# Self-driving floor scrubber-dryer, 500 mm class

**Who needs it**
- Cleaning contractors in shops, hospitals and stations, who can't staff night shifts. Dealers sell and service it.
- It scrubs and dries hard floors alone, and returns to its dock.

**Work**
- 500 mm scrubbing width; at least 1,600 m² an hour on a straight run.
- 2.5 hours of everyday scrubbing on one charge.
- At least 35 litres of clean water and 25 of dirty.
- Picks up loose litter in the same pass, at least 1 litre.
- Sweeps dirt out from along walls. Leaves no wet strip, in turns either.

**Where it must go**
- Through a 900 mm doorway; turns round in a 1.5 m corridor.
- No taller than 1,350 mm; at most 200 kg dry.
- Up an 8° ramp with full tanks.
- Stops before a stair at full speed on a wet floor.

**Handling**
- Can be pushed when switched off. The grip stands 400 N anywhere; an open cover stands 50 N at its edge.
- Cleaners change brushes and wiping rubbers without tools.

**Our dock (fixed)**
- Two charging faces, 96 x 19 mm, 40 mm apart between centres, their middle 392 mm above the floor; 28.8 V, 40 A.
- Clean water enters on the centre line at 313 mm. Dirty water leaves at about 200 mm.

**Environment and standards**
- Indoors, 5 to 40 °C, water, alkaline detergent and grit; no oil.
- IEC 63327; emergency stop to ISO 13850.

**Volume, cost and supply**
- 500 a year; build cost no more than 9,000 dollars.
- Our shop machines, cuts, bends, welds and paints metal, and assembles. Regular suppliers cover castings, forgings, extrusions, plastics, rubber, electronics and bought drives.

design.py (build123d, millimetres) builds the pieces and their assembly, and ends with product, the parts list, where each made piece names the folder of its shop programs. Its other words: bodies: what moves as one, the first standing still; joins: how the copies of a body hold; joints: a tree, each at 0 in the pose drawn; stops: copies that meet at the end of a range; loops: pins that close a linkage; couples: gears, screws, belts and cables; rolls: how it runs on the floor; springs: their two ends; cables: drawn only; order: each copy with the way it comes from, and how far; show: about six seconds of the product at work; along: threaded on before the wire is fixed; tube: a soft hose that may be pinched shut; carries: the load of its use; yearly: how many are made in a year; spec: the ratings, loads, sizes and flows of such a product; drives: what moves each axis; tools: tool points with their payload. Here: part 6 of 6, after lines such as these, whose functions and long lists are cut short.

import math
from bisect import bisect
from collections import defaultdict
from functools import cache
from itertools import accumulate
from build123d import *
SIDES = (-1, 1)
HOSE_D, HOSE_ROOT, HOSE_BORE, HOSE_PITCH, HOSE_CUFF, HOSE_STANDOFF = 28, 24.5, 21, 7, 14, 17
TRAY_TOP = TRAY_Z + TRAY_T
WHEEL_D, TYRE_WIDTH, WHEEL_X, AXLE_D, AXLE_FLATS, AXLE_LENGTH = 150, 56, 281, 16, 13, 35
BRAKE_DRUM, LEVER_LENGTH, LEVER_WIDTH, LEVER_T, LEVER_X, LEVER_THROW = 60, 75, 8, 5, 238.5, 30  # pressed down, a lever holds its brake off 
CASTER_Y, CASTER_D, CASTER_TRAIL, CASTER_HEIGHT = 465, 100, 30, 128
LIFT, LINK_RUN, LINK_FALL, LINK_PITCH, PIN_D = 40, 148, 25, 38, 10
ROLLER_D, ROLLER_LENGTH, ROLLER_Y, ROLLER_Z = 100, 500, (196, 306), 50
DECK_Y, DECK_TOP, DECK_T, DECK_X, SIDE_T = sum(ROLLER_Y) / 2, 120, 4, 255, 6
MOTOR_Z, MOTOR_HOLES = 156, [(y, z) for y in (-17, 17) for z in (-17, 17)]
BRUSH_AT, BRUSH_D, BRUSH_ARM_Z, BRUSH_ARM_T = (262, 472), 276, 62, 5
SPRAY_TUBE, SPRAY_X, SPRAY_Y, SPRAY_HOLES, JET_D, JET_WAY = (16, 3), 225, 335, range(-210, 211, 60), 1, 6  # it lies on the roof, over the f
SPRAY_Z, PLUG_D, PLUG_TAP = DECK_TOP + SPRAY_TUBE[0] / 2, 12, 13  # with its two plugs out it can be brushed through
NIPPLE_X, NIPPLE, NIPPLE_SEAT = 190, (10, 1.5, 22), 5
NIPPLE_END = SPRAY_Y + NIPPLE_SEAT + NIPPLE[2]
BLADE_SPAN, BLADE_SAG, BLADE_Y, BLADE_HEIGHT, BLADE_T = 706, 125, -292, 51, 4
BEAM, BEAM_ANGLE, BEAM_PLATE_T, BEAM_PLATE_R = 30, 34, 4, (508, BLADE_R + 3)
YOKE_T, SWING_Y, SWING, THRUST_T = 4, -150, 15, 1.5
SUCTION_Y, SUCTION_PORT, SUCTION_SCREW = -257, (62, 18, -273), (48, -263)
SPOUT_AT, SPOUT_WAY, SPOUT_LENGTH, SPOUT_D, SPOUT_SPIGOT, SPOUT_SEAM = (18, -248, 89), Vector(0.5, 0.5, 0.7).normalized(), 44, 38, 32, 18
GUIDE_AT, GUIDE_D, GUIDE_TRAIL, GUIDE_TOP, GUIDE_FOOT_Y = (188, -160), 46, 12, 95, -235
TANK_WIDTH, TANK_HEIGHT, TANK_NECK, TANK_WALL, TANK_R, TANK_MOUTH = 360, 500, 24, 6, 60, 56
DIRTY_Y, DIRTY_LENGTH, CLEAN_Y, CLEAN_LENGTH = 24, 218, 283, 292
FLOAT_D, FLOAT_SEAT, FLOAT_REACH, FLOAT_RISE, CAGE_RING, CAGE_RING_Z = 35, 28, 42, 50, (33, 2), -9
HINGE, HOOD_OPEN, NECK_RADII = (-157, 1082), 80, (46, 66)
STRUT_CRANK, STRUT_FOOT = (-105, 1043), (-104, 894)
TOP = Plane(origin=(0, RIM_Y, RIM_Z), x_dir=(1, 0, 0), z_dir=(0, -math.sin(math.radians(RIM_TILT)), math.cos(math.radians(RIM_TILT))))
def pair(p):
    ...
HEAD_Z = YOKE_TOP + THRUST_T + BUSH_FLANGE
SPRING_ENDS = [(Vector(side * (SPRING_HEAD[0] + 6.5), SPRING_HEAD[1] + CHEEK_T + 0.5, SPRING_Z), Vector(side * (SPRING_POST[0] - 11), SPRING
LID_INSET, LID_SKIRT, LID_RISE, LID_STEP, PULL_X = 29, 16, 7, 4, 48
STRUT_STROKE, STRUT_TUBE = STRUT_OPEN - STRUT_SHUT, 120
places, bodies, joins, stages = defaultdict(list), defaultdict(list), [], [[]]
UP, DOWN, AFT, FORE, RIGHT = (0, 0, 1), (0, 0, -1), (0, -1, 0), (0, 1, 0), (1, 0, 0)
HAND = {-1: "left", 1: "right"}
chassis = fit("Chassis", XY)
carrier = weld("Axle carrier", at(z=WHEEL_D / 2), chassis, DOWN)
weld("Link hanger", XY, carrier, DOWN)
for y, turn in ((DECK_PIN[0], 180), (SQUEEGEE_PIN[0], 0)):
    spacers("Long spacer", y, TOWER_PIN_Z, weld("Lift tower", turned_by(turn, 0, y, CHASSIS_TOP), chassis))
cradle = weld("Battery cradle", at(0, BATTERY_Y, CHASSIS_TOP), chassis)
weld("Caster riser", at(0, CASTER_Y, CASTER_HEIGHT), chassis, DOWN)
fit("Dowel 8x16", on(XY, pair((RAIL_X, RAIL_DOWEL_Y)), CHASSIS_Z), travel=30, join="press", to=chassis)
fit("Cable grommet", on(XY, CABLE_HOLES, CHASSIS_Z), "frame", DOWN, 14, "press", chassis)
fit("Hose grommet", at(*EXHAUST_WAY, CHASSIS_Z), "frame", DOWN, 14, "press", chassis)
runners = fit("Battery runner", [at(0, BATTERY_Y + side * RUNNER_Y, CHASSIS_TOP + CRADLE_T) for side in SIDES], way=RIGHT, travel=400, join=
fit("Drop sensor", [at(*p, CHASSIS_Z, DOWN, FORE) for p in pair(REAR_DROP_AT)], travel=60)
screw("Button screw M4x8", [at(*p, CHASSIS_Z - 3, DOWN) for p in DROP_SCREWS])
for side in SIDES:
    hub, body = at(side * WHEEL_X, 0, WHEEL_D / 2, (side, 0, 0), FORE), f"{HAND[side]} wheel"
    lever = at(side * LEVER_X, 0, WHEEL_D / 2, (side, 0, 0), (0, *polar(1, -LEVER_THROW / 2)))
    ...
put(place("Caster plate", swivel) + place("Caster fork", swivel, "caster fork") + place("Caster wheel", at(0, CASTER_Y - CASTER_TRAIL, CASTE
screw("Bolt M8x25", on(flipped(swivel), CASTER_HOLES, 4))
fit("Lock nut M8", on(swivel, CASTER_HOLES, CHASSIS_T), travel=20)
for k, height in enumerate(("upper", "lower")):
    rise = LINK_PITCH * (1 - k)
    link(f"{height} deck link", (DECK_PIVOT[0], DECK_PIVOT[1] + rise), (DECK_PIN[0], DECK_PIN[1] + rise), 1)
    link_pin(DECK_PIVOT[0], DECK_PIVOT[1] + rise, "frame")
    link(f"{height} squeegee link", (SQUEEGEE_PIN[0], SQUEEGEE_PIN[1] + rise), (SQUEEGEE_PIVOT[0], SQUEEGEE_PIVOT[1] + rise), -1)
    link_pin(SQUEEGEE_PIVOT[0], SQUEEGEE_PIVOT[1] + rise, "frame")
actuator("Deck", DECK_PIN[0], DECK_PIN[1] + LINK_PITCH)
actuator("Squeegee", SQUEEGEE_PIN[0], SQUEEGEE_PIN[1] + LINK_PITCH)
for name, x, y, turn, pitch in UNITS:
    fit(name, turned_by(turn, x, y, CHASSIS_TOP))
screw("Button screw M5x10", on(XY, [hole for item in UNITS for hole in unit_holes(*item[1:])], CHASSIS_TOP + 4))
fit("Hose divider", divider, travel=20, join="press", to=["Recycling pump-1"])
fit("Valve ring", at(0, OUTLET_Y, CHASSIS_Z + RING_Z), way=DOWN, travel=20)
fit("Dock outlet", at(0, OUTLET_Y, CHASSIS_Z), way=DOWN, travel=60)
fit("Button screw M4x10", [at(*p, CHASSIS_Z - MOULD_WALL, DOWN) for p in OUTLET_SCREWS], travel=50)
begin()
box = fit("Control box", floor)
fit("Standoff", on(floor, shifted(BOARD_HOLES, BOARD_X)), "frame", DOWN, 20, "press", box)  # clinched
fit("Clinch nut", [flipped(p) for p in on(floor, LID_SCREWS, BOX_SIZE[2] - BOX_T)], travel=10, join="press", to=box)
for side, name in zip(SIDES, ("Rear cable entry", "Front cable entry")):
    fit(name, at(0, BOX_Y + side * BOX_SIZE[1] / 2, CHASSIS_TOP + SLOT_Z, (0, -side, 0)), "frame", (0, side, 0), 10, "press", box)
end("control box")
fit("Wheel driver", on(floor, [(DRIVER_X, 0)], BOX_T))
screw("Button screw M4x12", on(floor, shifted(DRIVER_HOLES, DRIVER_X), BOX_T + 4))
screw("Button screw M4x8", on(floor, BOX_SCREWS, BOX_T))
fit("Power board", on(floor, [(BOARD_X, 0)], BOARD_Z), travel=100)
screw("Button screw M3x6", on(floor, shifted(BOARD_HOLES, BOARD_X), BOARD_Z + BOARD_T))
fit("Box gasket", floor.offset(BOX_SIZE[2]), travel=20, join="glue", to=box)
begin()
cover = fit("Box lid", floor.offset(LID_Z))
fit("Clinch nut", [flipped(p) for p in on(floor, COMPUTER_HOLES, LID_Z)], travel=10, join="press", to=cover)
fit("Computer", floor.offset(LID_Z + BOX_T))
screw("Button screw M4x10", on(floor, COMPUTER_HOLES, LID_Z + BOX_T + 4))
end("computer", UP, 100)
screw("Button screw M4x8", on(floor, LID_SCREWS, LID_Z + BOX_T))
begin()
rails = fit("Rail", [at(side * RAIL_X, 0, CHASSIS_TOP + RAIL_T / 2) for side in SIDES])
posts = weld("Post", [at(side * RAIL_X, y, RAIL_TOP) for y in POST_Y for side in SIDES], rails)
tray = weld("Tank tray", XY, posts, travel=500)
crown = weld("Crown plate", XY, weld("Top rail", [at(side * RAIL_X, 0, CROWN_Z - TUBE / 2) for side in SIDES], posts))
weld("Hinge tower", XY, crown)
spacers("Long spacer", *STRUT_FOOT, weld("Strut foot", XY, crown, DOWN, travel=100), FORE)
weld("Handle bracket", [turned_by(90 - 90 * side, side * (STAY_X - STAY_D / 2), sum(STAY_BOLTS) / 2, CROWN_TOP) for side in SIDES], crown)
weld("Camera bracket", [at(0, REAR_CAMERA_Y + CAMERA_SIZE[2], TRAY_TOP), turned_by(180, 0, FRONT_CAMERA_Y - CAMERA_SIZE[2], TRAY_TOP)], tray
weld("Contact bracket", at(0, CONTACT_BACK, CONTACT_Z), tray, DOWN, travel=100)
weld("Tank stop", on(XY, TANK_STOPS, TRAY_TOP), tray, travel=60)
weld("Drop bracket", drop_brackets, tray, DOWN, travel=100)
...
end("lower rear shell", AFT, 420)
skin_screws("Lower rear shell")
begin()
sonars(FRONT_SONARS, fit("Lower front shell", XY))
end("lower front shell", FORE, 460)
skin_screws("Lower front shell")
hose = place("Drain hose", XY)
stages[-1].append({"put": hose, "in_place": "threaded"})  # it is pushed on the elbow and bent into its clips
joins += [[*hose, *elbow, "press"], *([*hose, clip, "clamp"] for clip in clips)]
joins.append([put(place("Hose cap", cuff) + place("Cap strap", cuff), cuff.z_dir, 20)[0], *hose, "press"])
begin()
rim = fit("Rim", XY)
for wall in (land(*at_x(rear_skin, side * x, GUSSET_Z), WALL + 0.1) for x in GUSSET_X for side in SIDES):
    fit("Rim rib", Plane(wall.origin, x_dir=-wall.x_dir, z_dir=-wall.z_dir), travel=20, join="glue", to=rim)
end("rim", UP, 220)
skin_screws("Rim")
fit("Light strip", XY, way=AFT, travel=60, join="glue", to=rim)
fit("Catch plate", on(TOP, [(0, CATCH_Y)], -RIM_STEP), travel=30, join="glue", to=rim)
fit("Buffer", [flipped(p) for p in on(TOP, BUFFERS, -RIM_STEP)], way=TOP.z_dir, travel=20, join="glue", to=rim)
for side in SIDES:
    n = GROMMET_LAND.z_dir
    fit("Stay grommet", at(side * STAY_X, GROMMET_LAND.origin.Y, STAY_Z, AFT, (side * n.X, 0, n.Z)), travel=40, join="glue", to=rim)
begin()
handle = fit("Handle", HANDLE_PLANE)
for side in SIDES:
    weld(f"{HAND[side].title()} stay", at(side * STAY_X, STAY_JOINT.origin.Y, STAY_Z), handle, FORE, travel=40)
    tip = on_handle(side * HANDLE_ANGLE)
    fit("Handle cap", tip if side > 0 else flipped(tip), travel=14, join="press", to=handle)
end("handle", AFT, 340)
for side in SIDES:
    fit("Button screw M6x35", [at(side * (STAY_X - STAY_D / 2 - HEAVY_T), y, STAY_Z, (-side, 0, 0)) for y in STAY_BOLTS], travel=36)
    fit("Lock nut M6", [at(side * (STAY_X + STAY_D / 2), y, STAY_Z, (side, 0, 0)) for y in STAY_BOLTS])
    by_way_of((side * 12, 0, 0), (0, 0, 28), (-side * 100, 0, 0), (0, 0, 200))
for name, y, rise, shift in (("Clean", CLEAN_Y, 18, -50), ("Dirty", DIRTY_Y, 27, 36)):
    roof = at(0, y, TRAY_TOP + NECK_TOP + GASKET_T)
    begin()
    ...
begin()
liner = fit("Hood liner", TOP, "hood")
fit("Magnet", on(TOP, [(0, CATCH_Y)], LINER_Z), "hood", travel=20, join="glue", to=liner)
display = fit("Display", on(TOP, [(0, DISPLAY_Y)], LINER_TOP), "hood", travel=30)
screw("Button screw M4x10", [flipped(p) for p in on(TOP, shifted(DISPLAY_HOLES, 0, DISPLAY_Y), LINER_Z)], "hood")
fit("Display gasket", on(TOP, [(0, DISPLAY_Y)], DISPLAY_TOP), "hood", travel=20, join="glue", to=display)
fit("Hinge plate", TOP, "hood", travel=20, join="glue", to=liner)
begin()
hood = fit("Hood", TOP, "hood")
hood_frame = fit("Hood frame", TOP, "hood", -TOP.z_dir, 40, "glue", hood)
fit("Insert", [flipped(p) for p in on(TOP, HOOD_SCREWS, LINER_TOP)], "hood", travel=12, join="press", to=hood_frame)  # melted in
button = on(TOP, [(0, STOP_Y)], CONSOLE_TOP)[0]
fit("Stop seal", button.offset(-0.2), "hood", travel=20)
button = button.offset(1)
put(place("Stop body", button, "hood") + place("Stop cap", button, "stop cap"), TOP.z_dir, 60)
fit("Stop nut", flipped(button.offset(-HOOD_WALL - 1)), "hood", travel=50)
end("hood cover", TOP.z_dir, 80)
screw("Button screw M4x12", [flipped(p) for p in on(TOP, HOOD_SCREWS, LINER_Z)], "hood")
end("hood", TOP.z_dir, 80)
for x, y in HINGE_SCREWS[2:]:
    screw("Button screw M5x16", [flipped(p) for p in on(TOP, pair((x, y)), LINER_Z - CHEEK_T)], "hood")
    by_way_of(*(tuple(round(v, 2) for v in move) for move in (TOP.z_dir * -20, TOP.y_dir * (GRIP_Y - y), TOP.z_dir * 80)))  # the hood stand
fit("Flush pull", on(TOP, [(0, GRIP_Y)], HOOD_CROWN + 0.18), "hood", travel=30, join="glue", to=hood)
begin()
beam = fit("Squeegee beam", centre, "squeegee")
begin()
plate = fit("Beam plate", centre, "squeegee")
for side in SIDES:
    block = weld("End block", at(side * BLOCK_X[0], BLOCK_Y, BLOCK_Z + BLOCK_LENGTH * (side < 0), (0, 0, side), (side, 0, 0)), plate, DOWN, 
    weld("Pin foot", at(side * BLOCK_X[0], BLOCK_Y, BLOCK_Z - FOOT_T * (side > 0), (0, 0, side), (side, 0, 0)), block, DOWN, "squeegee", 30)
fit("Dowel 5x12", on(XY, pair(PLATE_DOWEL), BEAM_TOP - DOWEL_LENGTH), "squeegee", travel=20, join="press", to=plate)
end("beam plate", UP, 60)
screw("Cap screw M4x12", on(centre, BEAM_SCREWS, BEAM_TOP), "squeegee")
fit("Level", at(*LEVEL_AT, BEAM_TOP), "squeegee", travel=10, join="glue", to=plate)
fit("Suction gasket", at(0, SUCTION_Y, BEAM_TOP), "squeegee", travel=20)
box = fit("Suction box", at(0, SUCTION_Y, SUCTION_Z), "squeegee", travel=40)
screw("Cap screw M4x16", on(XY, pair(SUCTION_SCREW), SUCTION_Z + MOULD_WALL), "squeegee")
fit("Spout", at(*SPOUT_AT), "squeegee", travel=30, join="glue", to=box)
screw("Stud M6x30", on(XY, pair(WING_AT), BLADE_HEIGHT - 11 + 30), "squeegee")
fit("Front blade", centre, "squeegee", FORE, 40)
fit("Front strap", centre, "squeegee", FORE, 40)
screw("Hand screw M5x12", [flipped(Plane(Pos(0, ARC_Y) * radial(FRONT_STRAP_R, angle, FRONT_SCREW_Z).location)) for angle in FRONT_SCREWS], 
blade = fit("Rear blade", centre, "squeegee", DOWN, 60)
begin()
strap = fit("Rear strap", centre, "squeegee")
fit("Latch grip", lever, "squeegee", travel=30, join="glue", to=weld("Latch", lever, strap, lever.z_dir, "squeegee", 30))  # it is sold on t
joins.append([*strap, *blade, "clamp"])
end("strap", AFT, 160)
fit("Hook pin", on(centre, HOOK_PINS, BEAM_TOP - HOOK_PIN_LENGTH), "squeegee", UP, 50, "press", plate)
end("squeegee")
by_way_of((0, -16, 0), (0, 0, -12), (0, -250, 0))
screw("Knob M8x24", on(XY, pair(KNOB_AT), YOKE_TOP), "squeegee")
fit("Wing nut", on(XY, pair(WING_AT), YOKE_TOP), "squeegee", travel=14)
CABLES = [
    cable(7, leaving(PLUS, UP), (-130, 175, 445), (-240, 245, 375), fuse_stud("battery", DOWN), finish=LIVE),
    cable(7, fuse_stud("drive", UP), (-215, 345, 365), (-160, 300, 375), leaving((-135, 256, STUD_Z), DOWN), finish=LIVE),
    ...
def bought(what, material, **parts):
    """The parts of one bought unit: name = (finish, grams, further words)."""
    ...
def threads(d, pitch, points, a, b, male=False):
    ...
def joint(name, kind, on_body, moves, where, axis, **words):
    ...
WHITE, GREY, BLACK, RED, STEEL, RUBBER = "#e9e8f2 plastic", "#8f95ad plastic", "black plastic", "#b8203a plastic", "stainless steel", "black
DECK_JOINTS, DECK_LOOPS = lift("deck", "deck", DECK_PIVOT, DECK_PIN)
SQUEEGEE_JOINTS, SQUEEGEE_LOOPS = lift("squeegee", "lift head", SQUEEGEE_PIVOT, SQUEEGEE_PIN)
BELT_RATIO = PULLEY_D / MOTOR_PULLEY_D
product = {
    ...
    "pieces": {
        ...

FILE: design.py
        **bought("hose grommet 38 x 48", "rubber EPDM", Hose_grommet=(RUBBER, 9)),
        **bought("sealing washer 22 x 30 x 1.2", "rubber NBR", Stop_seal=(RUBBER, 0.5)),
        **bought("pipe-to-tank seal 40", "rubber EPDM", Pipe_seal=(RUBBER, 9)),
        **bought("filter cartridge 10 inch, 28 x 64, open at both ends, 20 micron", "PP", Filter=("white plastic", 150)),
        **bought("bow handle, centres 96, M4", "aluminium", Lid_pull=("aluminium", 42, threads(4, 0.7, pair((PULL_X, 0)), 0, 10))),
        **bought("tube plug 28, domed", "LDPE", Handle_cap=(GREY, 9)),
        **bought("corrugated drain hose 28", "TPE", Drain_hose=(RUBBER, 190, {"tube": HOSE_D})),
        **bought("hose clip 28, push-in", "TPU", Hose_clip=(BLACK, 3)),
        **bought("drain hose cap with strap", "LDPE", Hose_cap=(BLACK, 12), Cap_strap=(RUBBER, 4, {"material": "TPE"})),
        **bought("socket-fusion elbow 40 with 38 mm tail", "HDPE", Suction_elbow=("grey plastic", 55)),
        **bought("socket-fusion corner tee 40 with two 25 mm tails", "HDPE", Drain_tee=("grey plastic", 58)),
        **bought("hose elbow 38, 45 degrees, solvent-weld", "ABS", Spout=("dark grey plastic", 25)),
        **bought("hose elbow 25, solvent-weld", "ABS", Hose_elbow=(BLACK, 28)),
        **bought("elbow 25 with a socket and a long hose tail, solvent-weld", "ABS", Inner_elbow=(BLACK, 36)),
        **bought("bull's-eye level 10 x 3", "acrylic", Level=("#d8dcc0 plastic", 0.3)),
    },
    "bodies": {"frame": bodies.pop("frame"), **bodies},
    "joins": joins,

    "joints": [
        *(joint(f"{HAND[side]} wheel", "hinge", "frame", f"{HAND[side]} wheel", (side * WHEEL_X, 0, WHEEL_D / 2), RIGHT) for side in SIDES),
        *(joint(f"{HAND[side]} brake lever", "hinge", "frame", f"{HAND[side]} brake lever", (side * LEVER_X, 0, WHEEL_D / 2), RIGHT, range=[0, LEVER_THROW], holds_by=[f"Hub stator-{k}", f"Brake lever-{k}"]) for k, side in enumerate(SIDES, 1)),
        joint("float", "slide", "frame", "float", FLOAT_AT, UP, range=[0, FLOAT_RISE], holds_by="load"),
        joint("caster swivel", "hinge", "frame", "caster fork", (0, CASTER_Y, CASTER_HEIGHT), UP),
        joint("caster wheel", "hinge", "caster fork", "caster wheel", (0, CASTER_Y - CASTER_TRAIL, CASTER_D / 2), RIGHT),
        *DECK_JOINTS,
        *(joint(body, "hinge", "deck", body, (0, y, ROLLER_Z), RIGHT) for body, (_, y) in ROLLERS.items()),
        *(joint(f"{body} motor", "hinge", "deck", f"{body} motor", (side * DECK_X, DECK_Y, MOTOR_Z), RIGHT) for body, (side, _) in ROLLERS.items()),
        *(joint(f"{HAND[side]} brush", "hinge", "deck", f"{HAND[side]} brush", (side * BRUSH_AT[0], BRUSH_AT[1], BRUSH_ARM_Z), UP) for side in SIDES),
        *SQUEEGEE_JOINTS,
        joint("squeegee swing", "hinge", "lift head", "squeegee", (0, SWING_Y, HEAD_Z), UP, range=[-SWING, SWING], holds_by="load"),
        *(joint(f"{HAND[side]} guide swivel", "hinge", "squeegee", f"{HAND[side]} guide fork", (side * GUIDE_AT[0], GUIDE_AT[1], GUIDE_TOP), UP) for side in SIDES),
        *(joint(f"{HAND[side]} guide wheel", "hinge", f"{HAND[side]} guide fork", f"{HAND[side]} guide wheel", (side * GUIDE_AT[0], GUIDE_AT[1] - GUIDE_TRAIL, GUIDE_D / 2), RIGHT) for side in SIDES),
        joint("hood", "hinge", "frame", "hood", (0, *HINGE), RIGHT, range=[0, HOOD_OPEN], holds_by=["Strut tube-1", "Strut rod-1"]),
        joint("strut foot", "hinge", "frame", "strut tube", (0, *STRUT_FOOT), RIGHT),
        joint("strut", "slide", "strut tube", "strut rod", (0, *STRUT_CRANK), tuple(strut_way), range=[0, STRUT_STROKE]),
        joint("stop button", "slide", "hood", "stop cap", tuple(button.origin), tuple(TOP.z_dir), range=[-4, 0], holds_by=["Stop body-1", "Stop cap-1"]),
    ],
    "loops": [*DECK_LOOPS, *SQUEEGEE_LOOPS, {"between": ["strut rod", "hood"], "at": [0, *STRUT_CRANK], "axis": RIGHT}],
    "stops": [{"joint": "hood", "at": 0, "between": ["Hood liner-1", "Catch plate-1"]}, {"joint": "hood", "at": HOOD_OPEN, "between": ["Strut rod-1", "Strut tube-1"]},
              *({"joint": "squeegee swing", "at": side * SWING, "between": ["Cap screw M8x16-1", "Lift head-1"]} for side in SIDES),
              *({"joint": f"{HAND[side]} brake lever", "at": angle, "between": [f"Brake lever-{k}", f"Hub stator-{k}"]} for k, side in enumerate(SIDES, 1) for angle in (0, LEVER_THROW)),
              *({"joint": "float", "at": rise, "between": ["Float ball-1", "Float cage-1"]} for rise in (0, FLOAT_RISE))],
    "couples": [{"follows": f"{body} motor", "drive": body, "between": [f"Motor pulley-{k}", f"Roller pulley-{k}"], "belt": f"Belt-{k}"} for k, body in enumerate(ROLLERS, 1)],
    "springs": [{"copy": f"Centring spring-{k}", "from": ["lift head", list(a)], "to": ["squeegee", list(b)]} for k, (a, b) in enumerate(SPRING_ENDS, 1)],
    # the guide wheels roll as well; blades and bristles drag
    "rolls": {"along": FORE, "wheels": [["left wheel", "Tyre-1"], ["right wheel", "Tyre-2"], ["caster wheel", "Caster wheel-1"]]},
    "drives": [
        *({"joint": f"{HAND[side]} wheel", "by": [f"Hub stator-{k}", f"Hub rotor-{k}"], "rated": 18, "peak": 40, "speed": 780, "brake": True} for k, side in enumerate(SIDES, 1)),
        # the actuators have no brake of their own: their screws lock themselves
        *({"joint": f"{name.lower()} lift", "by": [f"{name} actuator-1", f"{name} actuator rod-1"], "rated": force, "peak": 1.2 * force, "speed": 10, "brake": True} for name, force in (("Deck", 750), ("Squeegee", 500))),
        *({"joint": body, "by": [f"Roller motor-{k}", f"Roller motor shaft-{k}"], "rated": 0.5 * BELT_RATIO, "peak": 1.2 * BELT_RATIO, "speed": 2700 * 6 / BELT_RATIO} for k, body in enumerate(ROLLERS, 1)),
        *({"joint": f"{HAND[side]} brush", "by": [f"Brush motor-{k}", f"Brush motor shaft-{k}"], "rated": 1.2, "peak": 3, "speed": 720} for k, side in enumerate(SIDES, 1)),
    ],
    "tools": [{"on": "Tank tray-1", "at": [0, (30 * DIRTY_Y + 42 * CLEAN_Y) / 72, TRAY_TOP + TANK_HEIGHT / 2], "payload_kg": 72}],
    "carries": [{"on": ["Clean tank-1"], "newtons": 420}, {"on": ["Dirty tank-1"], "newtons": 300}],
    "cables": CABLES,
    "order": stages[0],
    "show": [
        {"move": {"deck lift": LIFT, "squeegee lift": LIFT}, "seconds": 0.8},
        {"move": {"deck lift": 0, "squeegee lift": 0}, "seconds": 0.8},
        {"move": {"roll": 500, "rear roller": 1440, "front roller": -1440, "left brush": -720, "right brush": 720, "squeegee swing": 10}, "seconds": 1.6, "steady": True},
        {"move": {"roll": 1000, "rear roller": 2880, "front roller": -2880, "left brush": -1440, "right brush": 1440, "squeegee swing": -10}, "seconds": 1.6, "steady": True},
        {"move": {"hood": HOOD_OPEN, "squeegee swing": 0}, "seconds": 1.2},
        {"move": {"hood": 0}, "seconds": 1},
    ],
    # rollers 170, blower 170, wheels and brakes 130, side brushes 30, pumps and valves 25, controls 65. With brushes and blower at full power it is 1.6 h
    "spec": {"size": [None, None, 1200], "grams": 180000, "volts": 24, "watts": 1600, "run_hours": 2.5,
             "flows": [{"of": "water", "bar": 2, "in": [NIPPLE_X, NIPPLE_END - 2, SPRAY_Z], "out": [SPRAY_HOLES[0], SPRAY_Y, DECK_TOP + 1], "bore": JET_D},
                       {"of": "air", "in": [0, SUCTION_PORT[2], BLADE_HEIGHT - BEAM + 2], "out": list(Vector(SPOUT_AT) + SPOUT_WAY * (SPOUT_LENGTH - 3)), "bore": 16}]},
}
